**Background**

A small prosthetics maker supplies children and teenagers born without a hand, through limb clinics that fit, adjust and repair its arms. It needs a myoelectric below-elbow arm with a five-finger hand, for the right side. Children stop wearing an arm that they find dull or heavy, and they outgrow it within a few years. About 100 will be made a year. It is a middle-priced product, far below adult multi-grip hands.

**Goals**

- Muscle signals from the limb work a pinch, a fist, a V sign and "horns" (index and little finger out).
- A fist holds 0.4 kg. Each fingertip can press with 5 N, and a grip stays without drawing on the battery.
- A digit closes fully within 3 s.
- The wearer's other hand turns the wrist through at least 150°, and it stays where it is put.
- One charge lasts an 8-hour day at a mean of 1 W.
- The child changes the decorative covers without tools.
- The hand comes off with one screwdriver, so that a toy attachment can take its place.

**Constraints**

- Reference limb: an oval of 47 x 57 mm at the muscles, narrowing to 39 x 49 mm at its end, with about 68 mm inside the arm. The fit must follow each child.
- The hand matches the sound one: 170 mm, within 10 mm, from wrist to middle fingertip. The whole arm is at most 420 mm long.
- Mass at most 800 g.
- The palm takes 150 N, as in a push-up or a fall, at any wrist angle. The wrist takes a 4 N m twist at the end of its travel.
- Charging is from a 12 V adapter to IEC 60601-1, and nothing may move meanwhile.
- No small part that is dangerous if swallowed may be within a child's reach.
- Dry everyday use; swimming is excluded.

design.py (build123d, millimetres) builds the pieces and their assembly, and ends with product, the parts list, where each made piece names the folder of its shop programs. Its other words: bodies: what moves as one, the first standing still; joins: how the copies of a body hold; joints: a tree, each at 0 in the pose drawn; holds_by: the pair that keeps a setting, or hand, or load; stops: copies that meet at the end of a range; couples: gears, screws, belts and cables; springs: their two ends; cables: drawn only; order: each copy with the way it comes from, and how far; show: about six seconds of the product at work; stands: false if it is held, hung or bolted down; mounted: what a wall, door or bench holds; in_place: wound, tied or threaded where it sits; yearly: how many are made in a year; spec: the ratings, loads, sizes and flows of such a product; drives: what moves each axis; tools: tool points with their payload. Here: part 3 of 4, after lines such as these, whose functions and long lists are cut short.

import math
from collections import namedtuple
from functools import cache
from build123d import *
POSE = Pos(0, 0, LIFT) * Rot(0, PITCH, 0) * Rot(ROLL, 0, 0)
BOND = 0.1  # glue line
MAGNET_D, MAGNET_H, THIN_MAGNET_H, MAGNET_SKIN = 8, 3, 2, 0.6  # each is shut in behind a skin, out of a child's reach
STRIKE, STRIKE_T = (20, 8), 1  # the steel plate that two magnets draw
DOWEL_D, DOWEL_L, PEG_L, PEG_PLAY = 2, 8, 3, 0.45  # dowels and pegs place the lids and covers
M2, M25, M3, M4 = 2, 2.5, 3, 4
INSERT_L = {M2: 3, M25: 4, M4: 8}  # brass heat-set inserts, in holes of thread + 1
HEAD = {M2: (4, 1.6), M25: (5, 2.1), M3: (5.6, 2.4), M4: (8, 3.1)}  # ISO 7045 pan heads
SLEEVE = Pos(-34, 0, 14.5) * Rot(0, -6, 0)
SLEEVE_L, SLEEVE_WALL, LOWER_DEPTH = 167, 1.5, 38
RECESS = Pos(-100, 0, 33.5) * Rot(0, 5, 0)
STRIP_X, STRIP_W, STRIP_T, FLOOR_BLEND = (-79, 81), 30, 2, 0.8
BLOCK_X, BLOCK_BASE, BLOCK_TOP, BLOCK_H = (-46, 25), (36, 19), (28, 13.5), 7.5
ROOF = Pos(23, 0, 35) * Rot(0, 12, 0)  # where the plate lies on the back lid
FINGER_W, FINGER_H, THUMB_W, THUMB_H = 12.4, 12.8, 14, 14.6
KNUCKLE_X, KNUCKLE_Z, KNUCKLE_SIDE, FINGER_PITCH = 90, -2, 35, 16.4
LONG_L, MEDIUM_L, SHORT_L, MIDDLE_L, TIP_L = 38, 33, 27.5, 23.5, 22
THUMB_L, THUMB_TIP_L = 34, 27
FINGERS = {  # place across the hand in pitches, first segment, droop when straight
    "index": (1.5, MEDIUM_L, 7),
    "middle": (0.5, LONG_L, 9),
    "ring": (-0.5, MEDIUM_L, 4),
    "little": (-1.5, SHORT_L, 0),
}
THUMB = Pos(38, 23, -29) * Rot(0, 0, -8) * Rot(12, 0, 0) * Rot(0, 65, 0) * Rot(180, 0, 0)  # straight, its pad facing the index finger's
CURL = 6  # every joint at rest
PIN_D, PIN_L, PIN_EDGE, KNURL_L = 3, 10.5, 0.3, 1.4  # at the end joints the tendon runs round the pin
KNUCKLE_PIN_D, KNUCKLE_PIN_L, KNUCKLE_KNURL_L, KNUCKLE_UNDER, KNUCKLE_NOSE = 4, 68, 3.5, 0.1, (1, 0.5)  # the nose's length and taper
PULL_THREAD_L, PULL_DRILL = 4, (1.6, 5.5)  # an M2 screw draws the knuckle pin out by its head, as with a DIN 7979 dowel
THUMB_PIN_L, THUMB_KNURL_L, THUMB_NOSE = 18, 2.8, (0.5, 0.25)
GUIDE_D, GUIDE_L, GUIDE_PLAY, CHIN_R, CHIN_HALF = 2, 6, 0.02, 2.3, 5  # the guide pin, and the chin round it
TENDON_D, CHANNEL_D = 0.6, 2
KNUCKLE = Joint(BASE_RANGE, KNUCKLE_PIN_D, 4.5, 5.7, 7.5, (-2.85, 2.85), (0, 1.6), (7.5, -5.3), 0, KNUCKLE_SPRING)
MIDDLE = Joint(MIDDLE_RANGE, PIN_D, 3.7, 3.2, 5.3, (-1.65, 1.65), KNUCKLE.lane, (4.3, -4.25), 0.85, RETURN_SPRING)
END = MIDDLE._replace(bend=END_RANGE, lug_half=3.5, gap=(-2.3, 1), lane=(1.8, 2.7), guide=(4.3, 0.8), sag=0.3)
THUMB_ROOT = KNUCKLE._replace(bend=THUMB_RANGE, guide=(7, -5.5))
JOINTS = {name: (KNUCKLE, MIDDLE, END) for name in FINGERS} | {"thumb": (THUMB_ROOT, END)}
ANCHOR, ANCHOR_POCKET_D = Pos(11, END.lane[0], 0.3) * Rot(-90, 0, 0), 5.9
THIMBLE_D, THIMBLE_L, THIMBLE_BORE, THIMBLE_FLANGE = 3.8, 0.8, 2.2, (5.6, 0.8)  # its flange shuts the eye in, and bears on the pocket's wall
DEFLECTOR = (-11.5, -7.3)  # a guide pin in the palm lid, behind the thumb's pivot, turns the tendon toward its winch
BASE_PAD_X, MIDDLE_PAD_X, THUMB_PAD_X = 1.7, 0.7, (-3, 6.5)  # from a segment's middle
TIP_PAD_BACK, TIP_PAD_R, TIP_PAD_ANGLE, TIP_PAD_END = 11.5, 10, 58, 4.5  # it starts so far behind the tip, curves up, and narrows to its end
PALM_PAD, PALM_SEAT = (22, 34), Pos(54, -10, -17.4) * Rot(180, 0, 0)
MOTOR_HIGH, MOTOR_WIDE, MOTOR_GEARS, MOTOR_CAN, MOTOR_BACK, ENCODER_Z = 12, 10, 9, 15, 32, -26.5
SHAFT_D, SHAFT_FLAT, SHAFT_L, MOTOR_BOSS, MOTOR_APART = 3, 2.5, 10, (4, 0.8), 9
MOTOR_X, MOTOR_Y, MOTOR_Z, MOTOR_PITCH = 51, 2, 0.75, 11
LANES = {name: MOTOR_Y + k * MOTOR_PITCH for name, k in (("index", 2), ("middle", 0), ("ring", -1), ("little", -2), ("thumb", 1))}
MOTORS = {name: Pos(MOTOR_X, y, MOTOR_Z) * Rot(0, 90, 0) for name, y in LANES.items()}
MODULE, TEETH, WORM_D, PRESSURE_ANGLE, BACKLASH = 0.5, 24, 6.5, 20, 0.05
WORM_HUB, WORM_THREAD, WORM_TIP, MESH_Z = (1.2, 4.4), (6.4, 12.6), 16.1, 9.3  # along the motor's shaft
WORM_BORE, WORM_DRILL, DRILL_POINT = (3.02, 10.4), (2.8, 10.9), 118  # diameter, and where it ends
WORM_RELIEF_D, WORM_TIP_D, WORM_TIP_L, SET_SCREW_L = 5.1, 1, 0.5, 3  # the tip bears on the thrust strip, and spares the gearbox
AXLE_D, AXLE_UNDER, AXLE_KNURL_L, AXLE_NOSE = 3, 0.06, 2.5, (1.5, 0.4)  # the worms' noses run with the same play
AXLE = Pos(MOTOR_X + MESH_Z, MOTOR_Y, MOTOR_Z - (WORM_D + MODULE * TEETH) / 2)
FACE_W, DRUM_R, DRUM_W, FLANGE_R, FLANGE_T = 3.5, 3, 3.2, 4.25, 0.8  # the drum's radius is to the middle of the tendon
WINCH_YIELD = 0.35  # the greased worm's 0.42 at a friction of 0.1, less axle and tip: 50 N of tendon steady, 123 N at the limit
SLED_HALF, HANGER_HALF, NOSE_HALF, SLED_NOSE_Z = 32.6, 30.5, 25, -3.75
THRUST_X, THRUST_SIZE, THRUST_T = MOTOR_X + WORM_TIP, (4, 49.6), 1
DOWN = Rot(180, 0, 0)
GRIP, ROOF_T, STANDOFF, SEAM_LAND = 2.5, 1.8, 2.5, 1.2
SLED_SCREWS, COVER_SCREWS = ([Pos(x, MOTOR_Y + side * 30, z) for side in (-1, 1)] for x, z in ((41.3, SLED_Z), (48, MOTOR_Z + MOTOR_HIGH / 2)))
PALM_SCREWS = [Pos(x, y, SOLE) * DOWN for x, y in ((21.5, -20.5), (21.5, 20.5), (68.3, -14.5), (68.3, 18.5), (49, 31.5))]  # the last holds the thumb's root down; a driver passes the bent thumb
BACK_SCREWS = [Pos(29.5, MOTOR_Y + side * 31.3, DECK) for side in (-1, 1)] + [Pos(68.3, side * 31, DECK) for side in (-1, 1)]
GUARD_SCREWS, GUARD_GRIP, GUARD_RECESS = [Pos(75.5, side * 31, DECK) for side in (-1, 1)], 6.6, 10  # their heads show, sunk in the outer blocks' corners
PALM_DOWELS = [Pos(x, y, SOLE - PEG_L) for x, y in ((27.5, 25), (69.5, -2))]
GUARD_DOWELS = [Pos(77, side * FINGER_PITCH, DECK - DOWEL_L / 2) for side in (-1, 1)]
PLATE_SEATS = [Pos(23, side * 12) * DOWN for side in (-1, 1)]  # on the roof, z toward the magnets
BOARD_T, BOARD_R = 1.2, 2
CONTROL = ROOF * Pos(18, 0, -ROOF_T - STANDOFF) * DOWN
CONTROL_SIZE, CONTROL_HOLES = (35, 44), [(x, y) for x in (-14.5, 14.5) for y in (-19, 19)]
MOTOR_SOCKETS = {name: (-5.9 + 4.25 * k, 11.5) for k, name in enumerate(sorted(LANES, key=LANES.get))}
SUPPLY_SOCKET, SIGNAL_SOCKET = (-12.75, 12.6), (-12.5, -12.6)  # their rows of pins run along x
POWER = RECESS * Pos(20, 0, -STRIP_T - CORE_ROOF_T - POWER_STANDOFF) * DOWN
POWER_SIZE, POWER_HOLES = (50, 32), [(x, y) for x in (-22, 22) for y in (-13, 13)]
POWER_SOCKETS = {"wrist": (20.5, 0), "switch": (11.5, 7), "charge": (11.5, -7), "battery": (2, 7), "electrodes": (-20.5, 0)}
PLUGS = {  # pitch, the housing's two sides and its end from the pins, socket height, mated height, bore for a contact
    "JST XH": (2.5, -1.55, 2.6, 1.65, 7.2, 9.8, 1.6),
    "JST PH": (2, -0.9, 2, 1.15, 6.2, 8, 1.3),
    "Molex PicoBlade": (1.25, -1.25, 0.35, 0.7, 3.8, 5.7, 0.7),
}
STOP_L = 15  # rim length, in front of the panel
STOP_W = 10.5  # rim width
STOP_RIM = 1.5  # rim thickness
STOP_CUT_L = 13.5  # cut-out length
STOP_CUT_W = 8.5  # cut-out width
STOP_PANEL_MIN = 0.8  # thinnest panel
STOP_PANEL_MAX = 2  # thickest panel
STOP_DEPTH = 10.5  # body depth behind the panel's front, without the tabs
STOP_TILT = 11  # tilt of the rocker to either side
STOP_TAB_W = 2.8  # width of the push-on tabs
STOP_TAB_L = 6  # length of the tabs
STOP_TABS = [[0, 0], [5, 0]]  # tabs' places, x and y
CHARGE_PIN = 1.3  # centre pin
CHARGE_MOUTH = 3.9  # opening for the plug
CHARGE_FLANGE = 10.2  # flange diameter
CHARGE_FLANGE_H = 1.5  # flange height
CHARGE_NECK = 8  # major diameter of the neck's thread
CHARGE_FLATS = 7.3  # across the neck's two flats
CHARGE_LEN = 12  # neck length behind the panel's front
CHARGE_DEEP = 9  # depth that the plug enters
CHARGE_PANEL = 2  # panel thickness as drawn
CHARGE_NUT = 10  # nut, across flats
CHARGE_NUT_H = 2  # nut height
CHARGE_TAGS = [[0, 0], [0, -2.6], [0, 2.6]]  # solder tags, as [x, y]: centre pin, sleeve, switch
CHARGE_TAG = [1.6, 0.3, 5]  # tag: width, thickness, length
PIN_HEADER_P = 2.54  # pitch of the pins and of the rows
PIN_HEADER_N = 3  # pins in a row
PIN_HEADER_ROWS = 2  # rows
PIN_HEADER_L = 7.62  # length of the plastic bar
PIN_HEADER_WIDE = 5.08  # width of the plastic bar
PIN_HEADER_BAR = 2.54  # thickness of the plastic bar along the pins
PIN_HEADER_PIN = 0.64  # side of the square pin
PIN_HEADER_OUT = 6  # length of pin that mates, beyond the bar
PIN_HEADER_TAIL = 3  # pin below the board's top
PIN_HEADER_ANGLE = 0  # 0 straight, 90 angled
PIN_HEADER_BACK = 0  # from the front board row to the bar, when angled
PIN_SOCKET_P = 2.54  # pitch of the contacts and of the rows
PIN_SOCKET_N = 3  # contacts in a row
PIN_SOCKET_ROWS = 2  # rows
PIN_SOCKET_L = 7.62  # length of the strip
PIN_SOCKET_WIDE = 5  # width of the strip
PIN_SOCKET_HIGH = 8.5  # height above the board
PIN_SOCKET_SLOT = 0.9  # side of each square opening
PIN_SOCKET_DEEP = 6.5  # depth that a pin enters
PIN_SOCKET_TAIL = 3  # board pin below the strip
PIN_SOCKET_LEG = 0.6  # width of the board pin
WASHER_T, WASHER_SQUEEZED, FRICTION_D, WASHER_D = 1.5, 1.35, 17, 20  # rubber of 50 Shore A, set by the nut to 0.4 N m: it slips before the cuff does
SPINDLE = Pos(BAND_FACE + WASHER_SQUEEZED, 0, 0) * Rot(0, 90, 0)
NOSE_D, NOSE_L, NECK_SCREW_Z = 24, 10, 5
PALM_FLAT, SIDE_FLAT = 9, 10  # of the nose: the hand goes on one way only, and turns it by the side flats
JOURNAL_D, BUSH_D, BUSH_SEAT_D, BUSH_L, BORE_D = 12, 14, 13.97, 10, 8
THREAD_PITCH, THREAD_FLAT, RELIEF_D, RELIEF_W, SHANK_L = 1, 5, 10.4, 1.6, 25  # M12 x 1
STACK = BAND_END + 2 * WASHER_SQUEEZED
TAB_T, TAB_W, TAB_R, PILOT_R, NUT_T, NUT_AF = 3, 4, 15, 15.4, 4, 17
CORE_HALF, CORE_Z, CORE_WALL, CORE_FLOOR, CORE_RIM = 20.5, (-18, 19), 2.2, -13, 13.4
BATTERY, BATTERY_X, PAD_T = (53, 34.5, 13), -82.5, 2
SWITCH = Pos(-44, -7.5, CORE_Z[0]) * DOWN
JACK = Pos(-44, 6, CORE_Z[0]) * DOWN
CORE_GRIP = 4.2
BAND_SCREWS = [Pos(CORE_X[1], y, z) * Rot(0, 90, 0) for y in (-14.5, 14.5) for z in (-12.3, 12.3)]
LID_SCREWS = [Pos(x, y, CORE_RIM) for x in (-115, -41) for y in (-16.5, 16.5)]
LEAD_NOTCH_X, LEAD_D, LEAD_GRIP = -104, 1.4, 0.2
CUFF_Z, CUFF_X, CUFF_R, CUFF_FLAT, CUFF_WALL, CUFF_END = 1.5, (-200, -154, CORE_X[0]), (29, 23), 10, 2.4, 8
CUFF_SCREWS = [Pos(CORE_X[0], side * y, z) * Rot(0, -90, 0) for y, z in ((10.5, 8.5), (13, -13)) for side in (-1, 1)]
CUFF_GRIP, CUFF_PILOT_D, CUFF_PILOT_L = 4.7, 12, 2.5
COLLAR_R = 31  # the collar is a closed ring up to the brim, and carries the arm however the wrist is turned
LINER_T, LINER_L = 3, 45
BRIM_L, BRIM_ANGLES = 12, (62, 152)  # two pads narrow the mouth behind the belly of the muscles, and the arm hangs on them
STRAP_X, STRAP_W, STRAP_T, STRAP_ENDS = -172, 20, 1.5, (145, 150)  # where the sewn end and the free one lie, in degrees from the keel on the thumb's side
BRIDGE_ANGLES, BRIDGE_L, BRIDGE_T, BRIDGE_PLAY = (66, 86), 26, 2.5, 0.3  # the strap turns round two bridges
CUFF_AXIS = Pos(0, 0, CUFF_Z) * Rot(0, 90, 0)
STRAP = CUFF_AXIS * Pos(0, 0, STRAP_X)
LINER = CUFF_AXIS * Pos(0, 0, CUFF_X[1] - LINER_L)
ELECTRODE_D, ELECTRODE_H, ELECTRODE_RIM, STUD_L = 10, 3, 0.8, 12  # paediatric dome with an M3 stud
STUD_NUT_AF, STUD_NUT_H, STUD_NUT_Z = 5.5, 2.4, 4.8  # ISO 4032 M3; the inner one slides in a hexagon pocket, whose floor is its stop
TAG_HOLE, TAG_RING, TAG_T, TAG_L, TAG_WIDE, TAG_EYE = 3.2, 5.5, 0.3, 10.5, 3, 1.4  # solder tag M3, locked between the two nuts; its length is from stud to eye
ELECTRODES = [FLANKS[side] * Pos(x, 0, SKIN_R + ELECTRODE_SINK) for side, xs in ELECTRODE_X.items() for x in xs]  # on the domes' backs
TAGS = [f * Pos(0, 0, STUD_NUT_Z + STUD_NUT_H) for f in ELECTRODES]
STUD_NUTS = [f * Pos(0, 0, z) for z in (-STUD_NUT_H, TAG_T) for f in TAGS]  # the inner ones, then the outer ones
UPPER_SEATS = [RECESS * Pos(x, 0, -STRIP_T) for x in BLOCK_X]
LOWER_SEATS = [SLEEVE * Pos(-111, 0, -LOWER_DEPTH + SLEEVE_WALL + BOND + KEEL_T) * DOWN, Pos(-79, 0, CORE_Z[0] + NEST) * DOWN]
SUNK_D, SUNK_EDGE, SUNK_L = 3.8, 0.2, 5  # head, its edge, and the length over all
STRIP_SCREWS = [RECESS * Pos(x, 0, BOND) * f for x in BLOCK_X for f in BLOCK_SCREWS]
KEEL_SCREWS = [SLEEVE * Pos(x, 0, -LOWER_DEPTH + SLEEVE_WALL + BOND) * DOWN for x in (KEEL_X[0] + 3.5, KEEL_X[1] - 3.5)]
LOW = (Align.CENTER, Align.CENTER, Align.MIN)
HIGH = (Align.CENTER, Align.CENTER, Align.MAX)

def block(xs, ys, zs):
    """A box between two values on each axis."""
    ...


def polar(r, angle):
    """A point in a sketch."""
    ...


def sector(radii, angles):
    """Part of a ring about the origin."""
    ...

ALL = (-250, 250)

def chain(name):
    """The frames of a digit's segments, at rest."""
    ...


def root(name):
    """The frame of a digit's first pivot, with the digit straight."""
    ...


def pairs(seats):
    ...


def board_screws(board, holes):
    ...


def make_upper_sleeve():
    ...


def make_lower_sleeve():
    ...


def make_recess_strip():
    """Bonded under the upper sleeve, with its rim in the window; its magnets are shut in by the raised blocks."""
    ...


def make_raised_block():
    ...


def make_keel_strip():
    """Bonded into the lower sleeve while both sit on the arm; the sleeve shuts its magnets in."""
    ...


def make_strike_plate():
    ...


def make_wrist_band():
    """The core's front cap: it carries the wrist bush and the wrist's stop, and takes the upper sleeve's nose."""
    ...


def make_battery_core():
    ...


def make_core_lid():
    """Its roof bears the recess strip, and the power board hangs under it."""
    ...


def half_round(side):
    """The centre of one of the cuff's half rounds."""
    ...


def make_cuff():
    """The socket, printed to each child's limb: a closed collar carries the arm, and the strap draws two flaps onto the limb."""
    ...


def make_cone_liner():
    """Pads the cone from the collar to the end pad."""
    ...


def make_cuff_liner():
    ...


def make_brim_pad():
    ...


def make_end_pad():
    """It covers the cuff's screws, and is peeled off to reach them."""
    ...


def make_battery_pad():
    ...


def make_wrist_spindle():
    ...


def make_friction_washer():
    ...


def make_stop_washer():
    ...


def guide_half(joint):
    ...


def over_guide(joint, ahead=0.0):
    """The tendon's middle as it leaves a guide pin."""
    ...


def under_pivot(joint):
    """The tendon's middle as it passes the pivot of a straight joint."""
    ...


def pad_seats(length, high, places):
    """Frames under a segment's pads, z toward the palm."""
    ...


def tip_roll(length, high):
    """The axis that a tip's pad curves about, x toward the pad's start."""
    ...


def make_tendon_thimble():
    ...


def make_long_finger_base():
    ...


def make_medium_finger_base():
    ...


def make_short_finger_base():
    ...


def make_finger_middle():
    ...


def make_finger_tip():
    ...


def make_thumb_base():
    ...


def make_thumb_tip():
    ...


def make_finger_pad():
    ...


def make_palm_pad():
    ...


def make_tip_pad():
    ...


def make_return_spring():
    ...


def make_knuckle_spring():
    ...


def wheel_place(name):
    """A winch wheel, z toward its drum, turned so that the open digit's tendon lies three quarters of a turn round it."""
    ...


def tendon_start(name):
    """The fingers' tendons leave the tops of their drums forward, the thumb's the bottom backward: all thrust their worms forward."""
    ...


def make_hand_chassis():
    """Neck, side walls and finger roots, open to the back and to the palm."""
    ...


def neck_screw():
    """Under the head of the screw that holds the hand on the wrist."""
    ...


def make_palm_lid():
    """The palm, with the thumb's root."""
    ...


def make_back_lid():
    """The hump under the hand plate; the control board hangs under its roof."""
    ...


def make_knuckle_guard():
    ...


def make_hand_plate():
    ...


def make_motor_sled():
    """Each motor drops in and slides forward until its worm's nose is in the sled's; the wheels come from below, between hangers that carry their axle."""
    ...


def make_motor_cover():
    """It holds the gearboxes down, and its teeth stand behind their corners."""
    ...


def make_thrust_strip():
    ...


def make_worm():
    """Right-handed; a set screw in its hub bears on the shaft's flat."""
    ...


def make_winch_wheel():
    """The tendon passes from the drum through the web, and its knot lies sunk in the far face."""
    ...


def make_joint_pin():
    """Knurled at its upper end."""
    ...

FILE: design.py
def long_pin(d, length, knurl, under, point):
    """Its nose picks up one piece after another; the shank is ground to pass the cheeks, and the knurled head stays in the first."""
    (nose, taper), head, shank, neck = point, d / 2, (d - under) / 2, length - knurl
    with BuildPart() as pin:
        with BuildSketch(Plane.XZ):
            Polygon((0, 0), (shank - taper, 0), (shank, nose), (shank, neck), (head, neck), (head, length - PIN_EDGE), (head - PIN_EDGE, length), (0, length), align=None)
        revolve(axis=Axis.Z)
    return pin.part


@cache
def make_knuckle_pin():
    drill, drilled = PULL_DRILL
    with BuildPart() as pin:
        add(long_pin(KNUCKLE_PIN_D, KNUCKLE_PIN_L, KNUCKLE_KNURL_L, KNUCKLE_UNDER, KNUCKLE_NOSE))
        with BuildSketch(Plane.XZ):
            with Locations((0, KNUCKLE_PIN_L)):
                Polygon((0, 0), (0, -drilled - drill / 2 / math.tan(math.radians(DRILL_POINT / 2))), (drill / 2, -drilled), (drill / 2, -PULL_THREAD_L), (M2 / 2, -PULL_THREAD_L), (M2 / 2, 0), align=None)
        revolve(axis=Axis.Z, mode=Mode.SUBTRACT)
    return pin.part


@cache
def make_thumb_pin():
    return long_pin(KNUCKLE_PIN_D, THUMB_PIN_L, THUMB_KNURL_L, KNUCKLE_UNDER, THUMB_NOSE)


@cache
def make_winch_axle():
    return long_pin(AXLE_D, 2 * HANGER_HALF, AXLE_KNURL_L, AXLE_UNDER, AXLE_NOSE)


def board(size, holes):
    with BuildPart() as bare:
        with BuildSketch():
            RectangleRounded(*size, BOARD_R)
            with Locations(*holes):
                Circle(1.1, mode=Mode.SUBTRACT)
        extrude(amount=BOARD_T)
    return bare.part


@cache
def make_control_board():
    return board(CONTROL_SIZE, CONTROL_HOLES)


@cache
def make_power_board():
    return board(POWER_SIZE, POWER_HOLES)


# Bought parts

@cache
def make_screw(d, length):
    """Pan head with a cross recess."""
    wide, high = HEAD[d]
    r, end = wide / 2, (0.38 * d, 0.12 * d)
    with BuildPart() as screw:
        with BuildSketch(Plane.XZ):
            with BuildLine():
                Polyline((0, high), (0, -length), (end[0], -length), (d / 2, end[1] - length), (d / 2, 0), (r, 0), (r, 0.45 * high))
                ThreePointArc((r, 0.45 * high), (0.86 * r, 0.78 * high), (0.6 * r, high))
                Line((0.6 * r, high), (0, high))
            make_face()
        revolve(axis=Axis.Z)
        with Locations((0, 0, high)):
            Box(0.55 * wide, 0.13 * wide, 1.2 * high, mode=Mode.SUBTRACT)
            Box(0.13 * wide, 0.55 * wide, 1.2 * high, mode=Mode.SUBTRACT)
    return screw.part


@cache
def make_magnet_screw():
    """Countersunk, with a cross recess; z = 0 is the top of its head."""
    r = SUNK_D / 2
    with BuildPart() as screw:
        with BuildSketch(Plane.XZ):
            Polygon((0, 0), (0, -SUNK_L), (0.38 * M2, -SUNK_L), (M2 / 2, 0.12 * M2 - SUNK_L), (M2 / 2, M2 / 2 - r - SUNK_EDGE), (r, -SUNK_EDGE), (r, 0), align=None)
        revolve(axis=Axis.Z)
        Box(0.5 * SUNK_D, 0.13 * SUNK_D, 1.2, mode=Mode.SUBTRACT)
        Box(0.13 * SUNK_D, 0.5 * SUNK_D, 1.2, mode=Mode.SUBTRACT)
    return screw.part


def tube(outer, inner, length, align=LOW):
    with BuildPart() as part:
        Cylinder(outer / 2, length, align=align)
        Cylinder(inner / 2, length, align=align, mode=Mode.SUBTRACT)
    return part.part


@cache
def make_insert(d):
    return tube(d + 1, d, INSERT_L[d], HIGH)


@cache
def make_bush():
    return tube(BUSH_D, JOURNAL_D + 0.02, BUSH_L)


@cache
def make_rod(d, length, edge):
    """A pin or a disc magnet."""
    with BuildPart() as rod:
        Cylinder(d / 2, length, align=LOW)
        chamfer(rod.edges().filter_by(GeomType.CIRCLE), edge)
    return rod.part


@cache
def make_wrist_nut():
    r, c = JOURNAL_D / 2, 0.2 * THREAD_PITCH
    with BuildPart() as nut:
        with BuildSketch(Plane.XZ):
            Polygon((r + c, 0), (0.58 * NUT_AF, 0), (0.58 * NUT_AF, NUT_T - 0.052 * NUT_AF), (0.49 * NUT_AF, NUT_T), (r + c, NUT_T), (r, NUT_T - c), (r, c), align=None)
        revolve(axis=Axis.Z)
        with BuildSketch():
            RegularPolygon(NUT_AF / 2, 6, major_radius=False)
        extrude(amount=NUT_T, mode=Mode.INTERSECT)
    return nut.part


@cache
def make_set_screw():
    with BuildPart() as screw:
        Cylinder(M2 / 2, SET_SCREW_L, align=HIGH)
        chamfer(screw.edges().sort_by(Axis.Z)[0], 0.12 * M2)
        with BuildSketch():
            RegularPolygon(0.45, 6, major_radius=False)
        extrude(amount=-1.2, mode=Mode.SUBTRACT)
    return screw.part


@cache
def make_gear_motor():
    end, posts = -MOTOR_GEARS - MOTOR_CAN, (MOTOR_HIGH / 2 - 1.1, 1.1 - MOTOR_WIDE / 2)
    with BuildPart() as motor:
        Box(MOTOR_HIGH, MOTOR_WIDE, 1.5, align=HIGH)  # front plate
        with Locations((0, 0, -MOTOR_GEARS)):
            Box(MOTOR_HIGH, MOTOR_WIDE, 1, align=LOW)
        with Locations(*[(side * posts[0], side * posts[1], -0.5) for side in (-1, 1)]):
            Cylinder(1, MOTOR_GEARS - 1, align=HIGH)
        with Locations((-1.8, -1.8, 0.8 - MOTOR_GEARS)):
            Cylinder(2.9, 3.2, align=LOW)  # a middle gear
        Cylinder(MOTOR_BOSS[0] / 2, MOTOR_BOSS[1], align=LOW)
        Cylinder(SHAFT_D / 2 + 0.03, 4, mode=Mode.SUBTRACT)
        with GridLocations(MOTOR_APART, 0, 2, 1):
            Cylinder(0.8, 4, mode=Mode.SUBTRACT)
        with BuildSketch(Plane.XY.offset(-MOTOR_GEARS)):
            Circle(MOTOR_HIGH / 2)
            Rectangle(MOTOR_HIGH + 1, MOTOR_WIDE, mode=Mode.INTERSECT)
        extrude(amount=-MOTOR_CAN)
        with Locations((0, 0, end)):
            Cylinder(2.5, 1, align=HIGH)  # rear bearing
            Cylinder(0.5, MOTOR_BACK + end, align=HIGH)
            with GridLocations(8, 0, 2, 1):
                Box(0.4, 1.8, 3, align=HIGH)  # terminals
        with Locations((0, 0, ENCODER_Z)):
            Box(MOTOR_HIGH, MOTOR_WIDE, 1)  # the encoder's board
        with Locations((0, 0, -MOTOR_BACK)):
            Cylinder(3.8, 3, align=LOW)  # its magnet
    return motor.part


@cache
def make_motor_shaft():
    with BuildPart() as shaft:
        with Locations((0, 0, -4.5)):
            Cylinder(SHAFT_D / 2, SHAFT_L + 4.5, align=LOW)
            Cylinder(3.3, 2.8, align=LOW)  # the last gear
            with PolarLocations(3.5, 22):
                Box(0.9, 0.5, 2.8, align=LOW)
        add(block(ALL, (SHAFT_FLAT - SHAFT_D / 2, SHAFT_D), (MOTOR_BOSS[1] + 0.2, SHAFT_L)), mode=Mode.SUBTRACT)
    return shaft.part


@cache
def make_battery():
    with BuildPart() as pack:
        Box(*BATTERY, align=LOW)
        fillet(pack.edges().filter_by(Axis.X), 2.5)
    return pack.part


def make_stop_housing():
    with BuildPart() as housing:
        with Locations((0, 0, STOP_RIM / 2)):
            Box(STOP_L, STOP_W, STOP_RIM)
        fillet(housing.edges().filter_by(Axis.Z), 1)
        chamfer(housing.faces().sort_by(Axis.Z)[-1].edges(), 0.5)
        with Locations((0, 0, -STOP_DEPTH / 2)):
            Box(STOP_CUT_L - 0.3, STOP_CUT_W - 0.3, STOP_DEPTH)
        with BuildSketch(Plane.XZ):  # snap wedges at both ends; their slopes take every panel thickness
            end = STOP_CUT_L / 2 - 0.2
            Polygon((end, -STOP_PANEL_MIN), (end + 0.75, -STOP_PANEL_MAX - 0.4), (end, -STOP_DEPTH * 0.65), align=None)
            mirror(about=Plane.YZ)
        extrude(amount=STOP_CUT_W * 0.22, both=True)
        with Locations((0, 0, -2.5 - STOP_L / 10)):  # well for the rocker
            Box(STOP_CUT_L - 2.3, STOP_CUT_W - 1.7, STOP_L, align=(Align.CENTER, Align.CENTER, Align.MIN), mode=Mode.SUBTRACT)
        with Locations(Location((0, 0, STOP_RIM / 2), (90, 0, 0))):
            Cylinder(0.65, STOP_CUT_W - 0.8, mode=Mode.SUBTRACT)  # the rocker's pivots snap in here
        with Locations(*[(x, y, -STOP_DEPTH - STOP_TAB_L / 2) for x, y in STOP_TABS]):
            Box(0.8, STOP_TAB_W, STOP_TAB_L)
        with Locations(*[Location((x, y, -STOP_DEPTH - STOP_TAB_L * 0.6), (0, 90, 0)) for x, y in STOP_TABS]):
            Cylinder(STOP_TAB_W / 7, 2, mode=Mode.SUBTRACT)
    return housing.part

def make_stop_rocker():
    r, slope = STOP_CUT_L / 2 - 1.3, math.tan(math.radians(STOP_TILT))
    top = STOP_RIM / 2 + 0.3  # height of the V's bottom above the pivot
    with BuildPart() as level:
        with BuildSketch(Plane.XZ):
            Circle(r)
            Polygon((0, top), (r, top + r * slope), (r, -2), (-r, -2), (-r, top + r * slope), align=None, mode=Mode.INTERSECT)
        extrude(amount=STOP_CUT_W / 2 - 1, both=True)
        with Locations(Location((0, 0, 0), (90, 0, 0))):
            Cylinder(0.6, STOP_CUT_W - 0.9)
        with BuildSketch(Plane(Location((0.55 * r, 0, top + 0.55 * r * slope), (0, -STOP_TILT, 0)))):
            Rectangle(r * 0.4, 0.6)  # I: on
        extrude(amount=-0.2, mode=Mode.SUBTRACT)
        with BuildSketch(Plane(Location((-0.55 * r, 0, top + 0.55 * r * slope), (0, STOP_TILT, 0)))):
            Circle(r * 0.2)  # O: off
            Circle(r * 0.2 - 0.5, mode=Mode.SUBTRACT)
        extrude(amount=-0.2, mode=Mode.SUBTRACT)
    with BuildPart() as rocker:
        with Locations(Location((0, 0, STOP_RIM / 2), (0, -STOP_TILT, 0))):
            add(level.part)
    return rocker.part


def make_charge_body():
    with BuildPart() as body:
        Cylinder(CHARGE_NECK / 2, CHARGE_LEN, align=(Align.CENTER, Align.CENTER, Align.MAX))
        Box(CHARGE_NECK, CHARGE_FLATS, 2 * CHARGE_LEN, mode=Mode.INTERSECT)  # two flats keep it from turning
        Cylinder(CHARGE_FLANGE / 2, CHARGE_FLANGE_H, align=(Align.CENTER, Align.CENTER, Align.MIN))
        chamfer(body.edges().group_by(Axis.Z)[-1], 0.5)
        with Locations((0, 0, CHARGE_FLANGE_H)):
            Cylinder(CHARGE_MOUTH / 2, CHARGE_DEEP, align=(Align.CENTER, Align.CENTER, Align.MAX), mode=Mode.SUBTRACT)
    return body.part


def make_charge_metal():
    wide, thick, long = CHARGE_TAG
    with BuildPart() as metal:
        with Locations((0, 0, CHARGE_FLANGE_H - CHARGE_DEEP)):
            Cylinder(CHARGE_PIN / 2, CHARGE_DEEP - 1, align=(Align.CENTER, Align.CENTER, Align.MIN))
        fillet(metal.edges().group_by(Axis.Z)[-1], 0.3 * CHARGE_PIN)
        for x, y in CHARGE_TAGS:
            with Locations((x, y, -CHARGE_LEN - long / 2)):
                Box(wide, thick, long)
            with Locations(Location((x, y, -CHARGE_LEN - 0.65 * long), (90, 0, 0))):
                Cylinder(0.28 * wide, 2, mode=Mode.SUBTRACT)  # wire eye
    return metal.part


def make_charge_nut():
    with BuildPart() as nut:
        with BuildSketch(Plane.XY.offset(-CHARGE_PANEL)):
            RegularPolygon(CHARGE_NUT / 2, 6, major_radius=False, rotation=30)
            Circle(CHARGE_NECK / 2 + 0.02, mode=Mode.SUBTRACT)
        extrude(amount=-CHARGE_NUT_H)
    return nut.part


def pin_header_helper():
    # the pins; those of an angled header run up from the board, then out along +x
    ys = [(n - (PIN_HEADER_N - 1) / 2) * PIN_HEADER_P for n in range(PIN_HEADER_N)]
    edge = (PIN_HEADER_WIDE - (PIN_HEADER_ROWS - 1) * PIN_HEADER_P) / 2
    with BuildPart() as pins:
        for k in range(PIN_HEADER_ROWS):
            rise = PIN_HEADER_ANGLE / 90 * (edge + k * PIN_HEADER_P) + PIN_HEADER_PIN / 2
            with Locations(*[(-k * PIN_HEADER_P, y, -PIN_HEADER_TAIL) for y in ys]):
                Box(PIN_HEADER_PIN, PIN_HEADER_PIN, PIN_HEADER_TAIL + rise, align=(Align.CENTER, Align.CENTER, Align.MIN))
            start = -PIN_HEADER_ANGLE / 90 * k * PIN_HEADER_P - PIN_HEADER_PIN / 2
            with Locations(Location((0, 0, PIN_HEADER_ANGLE / 90 * edge), (0, PIN_HEADER_ANGLE, 0))):
                with Locations(*[(-k * PIN_HEADER_P, y, start) for y in ys]):
                    Box(PIN_HEADER_PIN, PIN_HEADER_PIN, PIN_HEADER_BACK + PIN_HEADER_BAR + PIN_HEADER_OUT - start, align=(Align.CENTER, Align.CENTER, Align.MIN))
    return pins.part


def make_pin_header_bar():
    edge = (PIN_HEADER_WIDE - (PIN_HEADER_ROWS - 1) * PIN_HEADER_P) / 2
    with BuildPart() as bar:
        with Locations(Location((0, 0, PIN_HEADER_ANGLE / 90 * edge), (0, PIN_HEADER_ANGLE, 0))):
            with Locations((edge - PIN_HEADER_WIDE / 2, 0, PIN_HEADER_BACK + PIN_HEADER_BAR / 2)):
                Box(PIN_HEADER_WIDE, PIN_HEADER_L, PIN_HEADER_BAR)
            notches = [(x, (n - PIN_HEADER_N / 2) * PIN_HEADER_P, PIN_HEADER_BACK + PIN_HEADER_BAR / 2) for n in range(1, PIN_HEADER_N) for x in (edge, edge - PIN_HEADER_WIDE)]
            with Locations(*[Location(at, (0, 0, 45)) for at in notches]):
                Box(PIN_HEADER_P / 4, PIN_HEADER_P / 4, PIN_HEADER_BAR + 1, mode=Mode.SUBTRACT)  # where the strip snaps
        add(pin_header_helper(), mode=Mode.SUBTRACT)
    return bar.part


def make_pin_header_pins():
    return pin_header_helper()


def make_pin_socket_strip():
    places = [(-k * PIN_SOCKET_P, (n - (PIN_SOCKET_N - 1) / 2) * PIN_SOCKET_P) for k in range(PIN_SOCKET_ROWS) for n in range(PIN_SOCKET_N)]
    with BuildPart() as strip:
        with Locations((-(PIN_SOCKET_ROWS - 1) * PIN_SOCKET_P / 2, 0, PIN_SOCKET_HIGH / 2)):
            Box(PIN_SOCKET_WIDE, PIN_SOCKET_L, PIN_SOCKET_HIGH)
        with BuildSketch(Plane.XY.offset(PIN_SOCKET_HIGH)):
            with Locations(*places):
                Rectangle(PIN_SOCKET_SLOT, PIN_SOCKET_SLOT)
        extrude(amount=-PIN_SOCKET_DEEP, mode=Mode.SUBTRACT)
        with BuildSketch(Plane.XY.offset(PIN_SOCKET_HIGH)):
            with Locations(*places):
                Rectangle(1.5 * PIN_SOCKET_SLOT, 1.5 * PIN_SOCKET_SLOT)
        extrude(amount=-0.3 * PIN_SOCKET_SLOT, taper=45, mode=Mode.SUBTRACT)  # leads the pin in
    return strip.part


def make_pin_socket_contacts():
    places = [(-k * PIN_SOCKET_P, (n - (PIN_SOCKET_N - 1) / 2) * PIN_SOCKET_P, 0) for k in range(PIN_SOCKET_ROWS) for n in range(PIN_SOCKET_N)]
    with BuildPart() as contacts:
        with Locations(*places):
            Box(0.25, PIN_SOCKET_LEG, PIN_SOCKET_TAIL, align=(Align.CENTER, Align.CENTER, Align.MAX))  # the springs inside aren't drawn
    return contacts.part


@cache
def make_plug(series, ways):
    """A keyed crimp housing as it sits in its socket; z = 0 is the board's face."""
    pitch, back, front, end, rim, top, bore = PLUGS[series]
    half = pitch * (ways - 1) / 2 + end
    with BuildPart() as plug:
        add(block((back, front), (-half, half), (1, top)))
        add(block((back - 0.3, front), (-half - 0.6, half + 0.6), (rim, top)))
        with GridLocations(0, pitch, 1, ways):
            Box(bore, bore, top, align=LOW, mode=Mode.SUBTRACT)
    return plug.part


@cache
def make_strap():
    """One end is sewn round a bridge; the other is pulled back round the second bridge with one hand, and hooks on itself right over the top."""
    (turn, clear), half = BRIDGE_ANGLES, STRAP_T / 2
    low, over = COLLAR_R + half, COLLAR_R + STRAP_T + BRIDGE_PLAY + BRIDGE_T + half
    back = low + STRAP_T - 0.1
    lands = clear + math.degrees(math.acos(back / over))
    with BuildSketch() as band:
        with Locations((-low, 0), (-back, 0)):
            Rectangle(STRAP_T, CUFF_FLAT)
        with Locations(half_round(1)):
            add(sector((back - half, back + half), (STRAP_ENDS[1], 180)))
        for side, end in ((1, STRAP_ENDS[0]), (-1, 180)):
            span = lambda a, b: sorted((side * a, side * b))
            with Locations(half_round(side)):
                add(sector((low - half, low + half), span(turn, 180)))
                add(Pos(*polar((low + over) / 2, side * turn)) * sector(((over - low) / 2 - half, (over - low) / 2 + half), span(turn - 180, turn)))
                add(sector((over - half, over + half), span(turn, clear)))
                Polygon(*[polar(over - half, side * clear), polar(over + half, side * clear), polar(back + half, side * lands), polar(back - half, side * lands)][::side], align=None)
                add(sector((back - half, back + half), span(lands, end)))
    with BuildPart() as strap:
        extrude(band.sketch, STRAP_W / 2, both=True)
    return strap.part


@cache
def make_electrode():
    """z = 0 is the dome's back, and its stud points to +z."""
    r, chamfer_w = ELECTRODE_D / 2, 0.12 * M3
    with BuildPart() as electrode:
        with BuildSketch(Plane.XZ):
            with BuildLine():
                Polyline((0, -ELECTRODE_H), (0, STUD_L), (M3 / 2 - chamfer_w, STUD_L), (M3 / 2, STUD_L - chamfer_w), (M3 / 2, 0), (r, 0), (r, -ELECTRODE_RIM))
                TangentArc((0, -ELECTRODE_H), (r, -ELECTRODE_RIM), tangent=(1, 0))
            make_face()
        revolve(axis=Axis.Z)
    return electrode.part


@cache
def make_electrode_nut():
    with BuildPart() as nut:
        with BuildSketch():
            RegularPolygon(STUD_NUT_AF / 2, 6, major_radius=False)
            Circle(M3 / 2, mode=Mode.SUBTRACT)
        extrude(amount=STUD_NUT_H)
    return nut.part


@cache
def make_electrode_tag():
    with BuildPart() as tag:
        with BuildSketch():
            Circle(TAG_RING / 2)
            SlotCenterPoint((TAG_L / 2, 0), (TAG_L, 0), TAG_WIDE)
            Circle(TAG_HOLE / 2, mode=Mode.SUBTRACT)
            with Locations((TAG_L, 0)):
                Circle(TAG_EYE / 2, mode=Mode.SUBTRACT)
        extrude(amount=TAG_T)
    return tag.part


# Where the copies go, in the arm's frame

DIGITS = [*FINGERS, "thumb"]
ALONG_Y = Rot(-90, 0, 0)


def pivots(name):
    """The fork's frame at each joint of a digit."""
    return [frame * Rot(0, -CURL, 0) for frame in chain(name)]


def spring_place(name, k):
    return pivots(name)[k] * Pos(0, sum(JOINTS[name][k].gap) / 2, 0)


def guide_place(name, k):
    x, z = JOINTS[name][k].guide
    return chain(name)[k] * Pos(x, guide_half(JOINTS[name][k]) - GUIDE_L, z) * ALONG_Y


SPRUNG = [(name, k) for name in DIGITS for k in range(len(JOINTS[name]))]
ROOTS, PINNED, ENDS = ([(name, k) for name, k in SPRUNG if JOINTS[name][k] in kinds] for kinds in ([KNUCKLE, THUMB_ROOT], [MIDDLE, END], [END]))
SHAFTS = {name: MOTORS[name] * Rot(0, 0, 90) for name in DIGITS}  # flats and set screws toward the back of the hand
SET_SCREW = Pos(0, SHAFT_FLAT - SHAFT_D / 2 + SET_SCREW_L, sum(WORM_HUB) / 2) * ALONG_Y
PADS = [(name, k, seat) for name, (_, first, _) in FINGERS.items() for k, length, x in ((0, first, BASE_PAD_X), (1, MIDDLE_L, MIDDLE_PAD_X)) for seat in pad_seats(length, FINGER_H, [x])]
PADS += [("thumb", 0, seat) for seat in pad_seats(THUMB_L, THUMB_H, THUMB_PAD_X)]
TIP_ROLLS = {name: chain(name)[-1] * (tip_roll(THUMB_TIP_L, THUMB_H) if name == "thumb" else tip_roll(TIP_L, FINGER_H)) for name in DIGITS}
ANCHORS = [chain(name)[-1] * ANCHOR for name in DIGITS]
CORE_SCREWS = BAND_SCREWS + LID_SCREWS
HAND_SCREWS = SLED_SCREWS + PALM_SCREWS + BACK_SCREWS + COVER_SCREWS
BOARD_SCREWS = board_screws(CONTROL, CONTROL_HOLES) + board_screws(POWER, POWER_HOLES)
SMALL_INSERTS = HAND_SCREWS + GUARD_SCREWS + BOARD_SCREWS + ANCHORS + STRIP_SCREWS + KEEL_SCREWS
MAGNET_SCREWS = [f * Pos(0, 0, BOND + STRIP_T) for f in STRIP_SCREWS] + [f * Pos(0, 0, SLEEVE_WALL + BOND) for f in KEEL_SCREWS]
SEATS = UPPER_SEATS + LOWER_SEATS + [ROOF * seat for seat in PLATE_SEATS]
BATTERY_SEAT = Pos(BATTERY_X, 0, CORE_FLOOR)
WRIST_SOCKET = SPINDLE * Pos(PIN_SOCKET_P / 2, 0, NOSE_L - PIN_SOCKET_HIGH)
WRIST_HEADER = SPINDLE * Pos(PIN_HEADER_P / 2, 0, NOSE_L + PIN_HEADER_BAR) * DOWN
POWER_PLUGS = {name: POWER * Pos(*place, BOARD_T) for name, place in POWER_SOCKETS.items()}
MOTOR_PLUGS = {name: CONTROL * Pos(*MOTOR_SOCKETS[name], BOARD_T) for name in DIGITS}
SUPPLY_PLUG, SIGNAL_PLUG = (CONTROL * Pos(*place, BOARD_T) * Rot(0, 0, -90) for place in (SUPPLY_SOCKET, SIGNAL_SOCKET))
SQUEEZE = (WASHER_T - WASHER_SQUEEZED) / 2

if __name__ == "__main__":
    magnet, thin_magnet = make_rod(MAGNET_D, MAGNET_H, 0.15), make_rod(MAGNET_D, THIN_MAGNET_H, 0.15)
    assembly = Compound(children=[
        POSE * make_cuff(),  # Cuff-1
        POSE * LINER * make_cuff_liner(),  # Cuff liner-1
        *[POSE * LINER * half_round(side) * Rot(0, 0, min(side * a for a in BRIM_ANGLES)) * make_brim_pad() for side in (1, -1)],  # Brim pad
        POSE * CUFF_AXIS * Pos(0, 0, CUFF_X[1]) * make_cone_liner(),  # Cone liner-1
        POSE * CUFF_AXIS * Pos(0, 0, CUFF_X[2] - CUFF_END - LINER_T) * make_end_pad(),  # End pad-1
        POSE * STRAP * make_strap(),  # Strap-1
        *[POSE * f * make_electrode() for f in ELECTRODES],  # Electrode
        *[POSE * f * make_electrode_nut() for f in STUD_NUTS],  # Electrode nut
        *[POSE * f * make_electrode_tag() for f in TAGS],  # Electrode tag
        POSE * make_battery_core(),  # Battery core-1
        POSE * RECESS * make_core_lid(),  # Core lid-1
        POSE * BATTERY_SEAT * make_battery_pad(),  # Battery pad-1
        POSE * BATTERY_SEAT * Pos(0, 0, PAD_T) * make_battery(),  # Battery-1
        POSE * POWER * make_power_board(),  # Power board-1
        POSE * SWITCH * make_stop_housing(),  # Stop switch housing-1
        POSE * SWITCH * make_stop_rocker(),  # Stop switch rocker-1
        POSE * JACK * make_charge_body(),  # Charge socket-1
        POSE * JACK * make_charge_metal(),  # Charge socket contacts-1
        POSE * JACK * Rot(0, 0, 30) * make_charge_nut(),  # Charge socket nut-1
        POSE * SLEEVE * make_upper_sleeve(),  # Upper sleeve-1
        POSE * SLEEVE * make_lower_sleeve(),  # Lower sleeve-1
        POSE * RECESS * make_recess_strip(),  # Recess strip-1
        *[POSE * RECESS * Pos(x, 0, BOND) * make_raised_block() for x in BLOCK_X],  # Raised block
        POSE * SLEEVE * make_keel_strip(),  # Keel strip-1
        *[POSE * f * magnet for f in pairs(SEATS[:4])],  # Sleeve magnet
        *[POSE * seat * Pos(0, 0, -STRIKE_T) * make_strike_plate() for seat in SEATS],  # Strike plate
        POSE * make_wrist_band(),  # Wrist band-1
        POSE * SPINDLE * Pos(0, 0, -(STACK + BUSH_L) / 2) * make_bush(),  # Wrist bush-1
        *[POSE * SPINDLE * Pos(0, 0, z - SQUEEZE) * make_friction_washer() for z in (-WASHER_SQUEEZED, -STACK)],  # Friction washer
        POSE * SPINDLE * make_wrist_spindle(),  # Wrist spindle-1
        POSE * SPINDLE * Pos(0, 0, -STACK - TAB_T) * make_stop_washer(),  # Stop washer-1
        POSE * SPINDLE * Pos(0, 0, -STACK - TAB_T) * DOWN * make_wrist_nut(),  # Wrist nut-1
        POSE * WRIST_SOCKET * make_pin_socket_strip(),  # Wrist socket-1
        POSE * WRIST_SOCKET * make_pin_socket_contacts(),  # Wrist socket contacts-1
        POSE * WRIST_HEADER * make_pin_header_bar(),  # Wrist header-1
        POSE * WRIST_HEADER * make_pin_header_pins(),  # Wrist header pins-1
        POSE * neck_screw() * make_screw(M3, 10),  # Neck screw, nylon patch-1
        POSE * make_hand_chassis(),  # Hand chassis-1
        POSE * make_palm_lid(),  # Palm lid-1
        POSE * ROOF * make_back_lid(),  # Back lid-1
        POSE * make_knuckle_guard(),  # Knuckle guard-1
        POSE * make_hand_plate(),  # Hand plate-1
        *[POSE * f * thin_magnet for f in pairs(SEATS[4:])],  # Plate magnet
        *[POSE * f * make_rod(DOWEL_D, DOWEL_L, DOWEL_D / 10) for f in PALM_DOWELS + GUARD_DOWELS],  # Lid dowel
        POSE * CONTROL * make_control_board(),  # Control board-1
        *[POSE * f * make_plug("Molex PicoBlade", 6) for f in MOTOR_PLUGS.values()],  # Motor plug
        *[POSE * f * make_plug("JST XH", 2) for f in (SUPPLY_PLUG, POWER_PLUGS["switch"])],  # Supply plug
        *[POSE * f * make_plug("JST PH", 3) for f in (SIGNAL_PLUG, POWER_PLUGS["electrodes"])],  # Signal plug
        POSE * POWER_PLUGS["battery"] * make_plug("JST XH", 3),  # Battery plug-1
        POSE * POWER_PLUGS["wrist"] * make_plug("JST XH", 5),  # Harness plug-1
        POSE * POWER_PLUGS["charge"] * make_plug("JST PH", 2),  # Charge plug-1
        POSE * make_motor_sled(),  # Motor sled-1
        POSE * make_motor_cover(),  # Motor cover-1
        POSE * Pos(THRUST_X, MOTOR_Y, MOTOR_Z) * Rot(0, 90, 0) * make_thrust_strip(),  # Thrust strip-1
        *[POSE * MOTORS[name] * make_gear_motor() for name in DIGITS],  # Gear motor
        *[POSE * SHAFTS[name] * make_motor_shaft() for name in DIGITS],  # Motor shaft
        *[POSE * SHAFTS[name] * make_worm() for name in DIGITS],  # Worm
        *[POSE * SHAFTS[name] * SET_SCREW * make_set_screw() for name in DIGITS],  # Worm screw
        *[POSE * wheel_place(name) * make_winch_wheel() for name in DIGITS],  # Winch wheel
        POSE * AXLE * ALONG_Y * Pos(0, 0, -HANGER_HALF) * make_winch_axle(),  # Winch axle-1
        *[POSE * chain(name)[0] * make_medium_finger_base() for name in ("index", "ring")],  # Medium finger base
        POSE * chain("middle")[0] * make_long_finger_base(),  # Long finger base-1
        POSE * chain("little")[0] * make_short_finger_base(),  # Short finger base-1
        *[POSE * chain(name)[1] * make_finger_middle() for name in FINGERS],  # Finger middle
        *[POSE * chain(name)[2] * make_finger_tip() for name in FINGERS],  # Finger tip
        POSE * chain("thumb")[0] * make_thumb_base(),  # Thumb base-1
        POSE * chain("thumb")[1] * make_thumb_tip(),  # Thumb tip-1
        *[POSE * chain(name)[k] * seat * make_finger_pad() for name, k, seat in PADS],  # Finger pad
        *[POSE * roll * make_tip_pad() for roll in TIP_ROLLS.values()],  # Tip pad
        POSE * PALM_SEAT * make_palm_pad(),  # Palm pad-1
        *[POSE * spring_place(name, k) * make_knuckle_spring() for name, k in ROOTS],  # Knuckle spring
        *[POSE * spring_place(name, k) * make_return_spring() for name, k in PINNED],  # Return spring
        *[POSE * guide_place(name, k) * make_rod(GUIDE_D, GUIDE_L, GUIDE_D / 10) for name, k in SPRUNG],  # Guide pin
        *[POSE * pivots(name)[k] * ALONG_Y * Pos(0, 0, -PIN_L / 2) * make_joint_pin() for name, k in PINNED],  # Joint pin
        POSE * THUMB * ALONG_Y * Pos(0, 0, -THUMB_PIN_L / 2) * make_thumb_pin(),  # Thumb pin-1
        POSE * THUMB * Pos(DEFLECTOR[0], -DOWEL_L / 2, DEFLECTOR[1]) * ALONG_Y * make_rod(GUIDE_D, DOWEL_L, GUIDE_D / 10),  # Deflector pin-1
        POSE * Pos(KNUCKLE_X, KNUCKLE_SIDE - 0.5 - KNUCKLE_PIN_L, KNUCKLE_Z) * ALONG_Y * make_knuckle_pin(),  # Knuckle pin-1
        *[POSE * f * make_tendon_thimble() for f in ANCHORS],  # Tendon thimble
        *[POSE * f * Pos(0, 0, THIMBLE_L + THIMBLE_FLANGE[1]) * make_screw(M2, 4) for f in ANCHORS],  # Tendon screw
        *[POSE * f * make_insert(M25) for f in CORE_SCREWS],  # Core insert
        *[POSE * f * Pos(0, 0, CORE_GRIP) * make_screw(M25, 8) for f in CORE_SCREWS],  # Core screw
        *[POSE * f * make_insert(M4) for f in CUFF_SCREWS],  # Cuff insert
        *[POSE * f * Pos(0, 0, CUFF_GRIP) * make_screw(M4, 12) for f in CUFF_SCREWS],  # Cuff screw
        *[POSE * f * make_insert(M2) for f in SMALL_INSERTS],  # Small insert
        *[POSE * f * Pos(0, 0, GRIP) * make_screw(M2, 6) for f in HAND_SCREWS],  # Hand screw
        *[POSE * f * Pos(0, 0, GUARD_GRIP) * make_screw(M2, 10) for f in GUARD_SCREWS],  # Guard screw
        *[POSE * f * Pos(0, 0, BOARD_T) * make_screw(M2, 4) for f in BOARD_SCREWS],  # Board screw
        *[POSE * f * make_magnet_screw() for f in MAGNET_SCREWS],  # Magnet screw
    ])


# The product

def at(frame, x=0, y=0, z=0):
    return [round(v, 4) for v in (POSE * frame * Pos(x, y, z)).position]


def way(frame, x=0, y=0, z=0):
    return [round(v, 6) for v in ((POSE * frame * Pos(x, y, z)).position - (POSE * frame).position).normalized()]


def copies(name, first, last=None):
    return [f"{name}-{k}" for k in range(first, (last or first) + 1)]


def made(name, material, finish, **more):
    return {name: {"folder": name.lower().replace(" ", "_"), "material": material, "finish": finish, **more}}


def put(names, frame, direction, travel, **more):
    return {"put": names if isinstance(names, list) else [names], "from": way(frame, *direction), "travel": travel, **more}


def group(name, first, *steps):
    return {"group": name, "steps": [{"put": [first]}, *steps]}


def cable(d, finish, *stations):
    """Stations are (body, frame, point, direction)."""
    return {"d": d, "finish": finish, "through": [[body, at(frame, *point), way(frame, *direction)] for body, frame, point, direction in stations]}


ARM = Pos()
X, Y, Z, BACK_X, BACK_Y, BACK_Z = (1, 0, 0), (0, 1, 0), (0, 0, 1), (-1, 0, 0), (0, -1, 0), (0, 0, -1)
BLACK, GREY, TEAL = "black gloss paint", "#77787a paint", "#3a7490 paint"
GEAR_MOTOR = "micro metal gear motor N20, high power, 6 V, 50:1, 650 rpm, 0.073 N m stall at 1.5 A, with encoder"
ROCKER = "rectangular rocker switch 15 x 10.5, cut-out 13.5 x 8.5, 1-pole, 3 A"
BARREL_SOCKET = "DC barrel socket, panel 3.5 x 1.35, M8, 12 V 1 A"
SOCKET_STRIP, HEADER_STRIP = "pin header, female 2x3, 2.54 mm pitch, 8.5 mm high", "pin header 2x3, 2.54 mm pitch, straight"
BASES = {"index": "Medium finger base-1", "middle": "Long finger base-1", "ring": "Medium finger base-2", "little": "Short finger base-1"}
SEGMENTS = {name: [BASES[name], f"Finger middle-{k}", f"Finger tip-{k}"] for k, name in enumerate(FINGERS, 1)} | {"thumb": ["Thumb base-1", "Thumb tip-1"]}
FORKS = {name: ["Palm lid-1" if name == "thumb" else "Hand chassis-1", *SEGMENTS[name][:-1]] for name in DIGITS}
LINKS = {name: [f"{name} {part}" for part in (("base", "end") if name == "thumb" else ("base", "middle", "end"))] for name in DIGITS}
RANGES = {name: [joint.bend for joint in JOINTS[name]] for name in DIGITS}
SHARES = {name: [round((full - CURL) / (RANGES[name][0] - CURL), 2) for full in RANGES[name]] for name in DIGITS}
numbered = lambda name, places: {place: f"{name}-{k}" for k, place in enumerate(places, 1)}
PIN = numbered("Joint pin", PINNED) | {("thumb", 0): "Thumb pin-1"}
SPRING = numbered("Knuckle spring", ROOTS) | numbered("Return spring", PINNED)
GUIDE = numbered("Guide pin", SPRUNG)
RUBBER = {(name, k): [f"Finger pad-{n}" for n, place in enumerate(PADS, 1) if place[:2] == (name, k)] for name, k in SPRUNG} | {end: [copy] for end, copy in numbered("Tip pad", ENDS).items()}
inserts = lambda frames: [f"Small insert-{SMALL_INSERTS.index(f) + 1}" for f in frames]
screws = lambda frames: [f"Hand screw-{HAND_SCREWS.index(f) + 1}" for f in frames]
ANCHOR_PARTS = {end: [*inserts([ANCHORS[k - 1]]), f"Tendon thimble-{k}", f"Tendon screw-{k}"] for k, end in enumerate(ENDS, 1)}
INSERT_SEATS = {"Hand chassis-1": SLED_SCREWS + PALM_SCREWS + BACK_SCREWS + GUARD_SCREWS, "Motor sled-1": COVER_SCREWS, "Back lid-1": BOARD_SCREWS[:4], "Core lid-1": BOARD_SCREWS[4:],
                "Raised block-1": STRIP_SCREWS[:2], "Raised block-2": STRIP_SCREWS[2:], "Keel strip-1": KEEL_SCREWS}
MAGNETS = copies("Sleeve magnet", 1, 8) + copies("Plate magnet", 1, 4)
MAGNET_HOMES = 2 * ["Recess strip"] + 2 * ["Keel strip"] + 2 * ["Back lid"]  # of each pair
parent = lambda name, k: LINKS[name][k - 1] if k else "hand"


def take_up(joint):
    """The tendon that a joint gives up over its range: round the pin at an end joint, round the guide pin at the others."""
    (x, z), bend = joint.guide, math.radians(joint.bend)
    if joint == END:
        return (PIN_D + TENDON_D) / 2 * bend
    return x * (1 - math.cos(bend)) - z * math.sin(bend) - (GUIDE_D + TENDON_D) / 2 * bend


def winch_ratio(name):
    """Degrees of the drum for one of the base joint; a whole finger takes 19 of tendon, one turn."""
    return round(math.degrees(sum(take_up(joint) for joint in JOINTS[name]) / DRUM_R) / RANGES[name][0], 2)


def base_torque(name, motor):
    """N m at the base joint for a motor's N mm, by the tendon's mean arm there."""
    return round(motor * TEETH * WINCH_YIELD / DRUM_R * take_up(JOINTS[name][0]) / math.radians(RANGES[name][0]) / 1000, 2)

def tendon(name):
    start, lane = tendon_start(name), sum(THUMB_ROOT.lane) / 2
    if name == "thumb":
        bend = lambda turn: Pos(DEFLECTOR[0], lane, DEFLECTOR[1]) * Rot(0, turn, 0) * Pos(0, 0, (GUIDE_D + TENDON_D) / 2)
        run = (THUMB * bend(-100)).position - start
        stations = [("hand", THUMB * bend(turn), (0, 0, 0), X) for turn in (-100, -50, -2)]
    else:
        run = (root(name) * Pos(over_guide(KNUCKLE))).position - start
        stations = [("hand", ARM, start + run * 0.6 - (0, 0, 0.3), run)]
    stations = [(f"{name} wheel", ARM, start, run), ("hand", ARM, start + run.normalized() * 5, run), *stations]
    for k, (joint, fork, lugs) in enumerate(zip(JOINTS[name], pivots(name), chain(name))):
        if k:
            stations += [(parent(name, k), fork, under_pivot(joint) - ((0, 0, 0) if joint == END else (5, 0, 0.5)), X)]
        stations += [(LINKS[name][k], lugs, over_guide(joint), X)]
    eye = [chain(name)[-1] * Pos(ANCHOR.position) * Rot(0, turn, 0) for turn in (0, 60, 120, 180, 225)]
    stations += [(LINKS[name][-1], frame, (0, THIMBLE_L / 2, (THIMBLE_D + TENDON_D) / 2), X) for frame in eye]
    return cable(TENDON_D, "yellow braided UHMWPE cord", *stations)


def into(body, plug, series, pin=0.0):
    """A cable's last station, in the top of its plug."""
    return body, plug, (0, pin, PLUGS[series][5] - 0.2), BACK_Z


def motor_lead(name, d, finish, place):
    """From the top edge of the encoder's board, across above the motors, and up into its plug; place is in pitches from the plug's middle."""
    plug, series, lane = MOTOR_PLUGS[name], "Molex PicoBlade", LANES[name]
    pin = place * PLUGS[series][0]
    start, end = Vector(MOTOR_X + ENCODER_Z, lane - pin, MOTOR_Z + MOTOR_HIGH / 2), (plug * Pos(0, pin, PLUGS[series][5])).position
    middle = Vector(0.4 * start.X + 0.6 * end.X, (start.Y + end.Y) / 2, 12.6 - (lane - MOTOR_Y) / 20)
    return cable(d, finish, ("hand", ARM, start, Z), ("hand", ARM, middle, (end.X - start.X, end.Y - start.Y, max(0, 34 - abs(lane - end.Y) - (end.X - start.X)))), into("hand", plug, series, pin))


def pigtail(d, finish, y, z, plug, series, pin):
    """From the header's tails in the neck, behind the motors and up into the control board."""
    side = math.copysign(1, plug.position.Y)
    return cable(d, finish, ("hand", ARM, (16.1, y, z), (0, side, 0.6)), ("hand", ARM, (16.2, side * 8.5, 6 + z), (0.15, side, 1)),
                 ("hand", ARM, (21 + pin, side * 14, 12.5), (1, 0.15 * side, 1)), into("hand", plug, series, pin))


def harness(d, finish, y, z, pin):
    """From the socket's tails in the spindle, through its bore and a slack bow, to the power board."""
    return cable(d, finish, ("hand", ARM, (-0.5, y, z), BACK_X), ("hand", ARM, (-SHANK_L, y, z), BACK_X), ("forearm", ARM, (-41, 1.2 * y, z + 7), BACK_X),
                 ("forearm", ARM, (-53, -pin, 3.2), BACK_X), into("forearm", POWER_PLUGS["wrist"], "JST XH", pin))


def panel_wire(finish, frame, tag, socket, series, pin):
    start, y = (frame * Pos(*tag)).position, POWER_PLUGS[socket].position.Y - pin
    return cable(1.3, finish, ("forearm", frame, tag, BACK_Z), ("forearm", ARM, (start.X - 6, y, 5.5 + pin / 2), BACK_X),
                 ("forearm", ARM, (-64, y, 5), BACK_X), into("forearm", POWER_PLUGS[socket], series, pin))


def battery_wire(d, finish, pin):
    front, top = BATTERY_X + BATTERY[0] / 2, CORE_FLOOR + PAD_T + BATTERY[2]
    return cable(d, finish, ("forearm", ARM, (front, -13 - pin / 1.5, top - 3.5), (1, 0, 0.6)), ("forearm", ARM, (front + 2.8, -13 - pin / 1.5, top + 1), Z),
                 ("forearm", ARM, (front - 2.2, -13 - pin / 1.5, top + 6), BACK_X),
                 ("forearm", ARM, (-72, -10 - pin, top + 3.5), (-1, 0.3, 0)), into("forearm", POWER_PLUGS["battery"], "JST XH", pin))


def electrode_lead(k, finish):
    """From its tag, forward along the cuff's flank, and through the notch under the core's lid."""
    side = math.copysign(1, ELECTRODES[k].position.Y)
    notch, z, lane = LEAD_NOTCH_X + (-1, 1, 0)[k], CORE_RIM + (LEAD_D - LEAD_GRIP) / 2, 1.6 * (k == 1)
    start = [("forearm", TAGS[k], (TAG_L, 0, TAG_T + LEAD_D / 2), (1, -side * (k == 1), 0))]
    if k == 1:  # past the first electrode's nuts
        start += [("forearm", TAGS[0], (0, -side * STUD_NUT_AF, LEAD_D / 2), X), ("forearm", TAGS[0], (TAG_L, -side * STUD_NUT_AF, LEAD_D / 2), X)]
    start += [("forearm", ARM, (-144, side * (26 + 1.75 * lane), -20.7 + 2 * lane), (1, side * 0.2, 0.9)), ("forearm", ARM, (-133, side * (31 + lane / 3), -6 + lane), (1, 0, 0.9))]
    return cable(LEAD_D, finish, *start, ("forearm", ARM, (-113, side * (27.5 + lane), z + 1), X), ("forearm", ARM, (notch, side * CORE_HALF, z), (0, -side, 0)),
                 ("forearm", ARM, (notch, side * (CORE_HALF - 3.5), z), (0, -side, 0)), ("forearm", ARM, (-102.5, side * 7.5 - (k == 0), 8), (0, -side, 0)),
                 into("forearm", POWER_PLUGS["electrodes"], "JST PH", (0, -2, 2)[k]))


def segment_group(name, k):
    """A segment gets its guide pin and its pads; its spring then lies in the cradle between the lugs."""
    lugs, anchor = chain(name)[k], ANCHOR_PARTS.get((name, k), [])
    pads = put(RUBBER[name, k], TIP_ROLLS[name] * Rot(0, 0, TIP_PAD_ANGLE / 2), X, 8) if anchor else put(RUBBER[name, k], lugs, BACK_Z, 5)
    return group(LINKS[name][k], SEGMENTS[name][k], put(GUIDE[name, k], lugs, Y, 14), pads, *[put(part, lugs, Y, 12) for part in anchor], put(SPRING[name, k], lugs, BACK_X, 18))


def digit_steps(name, k):
    """The next segment is offered to the fork with the spring's free leg in the funnel, swung straight, and pinned."""
    fork = pivots(name)[k]
    return [put(f"@{LINKS[name][k]}", fork, X, 20), put(PIN[name, k], fork, Y, 16 if k else 22)]


def each(names, frames, direction, travel):
    return [put(name, frame, direction, travel) for name, frame in zip(names, frames)]


product = {
    "name": "Myoelectric bionic prosthetic arm with a five-finger hand",
    "yearly": 100,
    "pieces": {
        **made("Upper sleeve", "ABS", GREY), **made("Lower sleeve", "ABS", GREY),
        **made("Recess strip", "ABS", "#2c2f35 paint"), **made("Raised block", "PA12", BLACK), **made("Keel strip", "ABS", "black plastic"),
        **made("Wrist band", "PA12", BLACK), **made("Battery core", "ABS", "black plastic"), **made("Core lid", "ABS", "black plastic"),
        **made("Cuff", "PA12", "black plastic"), **made("Cuff liner", "foam", "dark grey foam"), **made("Brim pad", "foam", "dark grey foam"), **made("Cone liner", "felt", "dark grey felt"),
        **made("Strike plate", "stainless steel 430", "stainless steel"), **made("End pad", "foam", "dark grey foam"), **made("Battery pad", "foam", "dark grey foam"),
        **made("Wrist spindle", "aluminium 6061-T6", "black anodised aluminium", threads=[
            {"male": True, "d": JOURNAL_D, "pitch": THREAD_PITCH, "from": [0, 0, -SHANK_L], "to": [0, 0, -STACK]},
            {"male": False, "d": M3, "pitch": 0.5, "from": [PALM_FLAT, 0, NECK_SCREW_Z], "to": [BORE_D / 2, 0, NECK_SCREW_Z]}]),
        **made("Friction washer", "rubber NBR", "black rubber"), **made("Stop washer", "stainless steel 304", "stainless steel"),
        **made("Hand chassis", "PA12", BLACK), **made("Palm lid", "PA12", BLACK), **made("Back lid", "ABS", BLACK),
        **made("Knuckle guard", "ABS", BLACK), **made("Hand plate", "PA12", TEAL),
        **made("Motor sled", "PA12", "grey plastic"), **made("Motor cover", "PA12", "grey plastic"), **made("Thrust strip", "stainless spring steel 301", "stainless steel"),
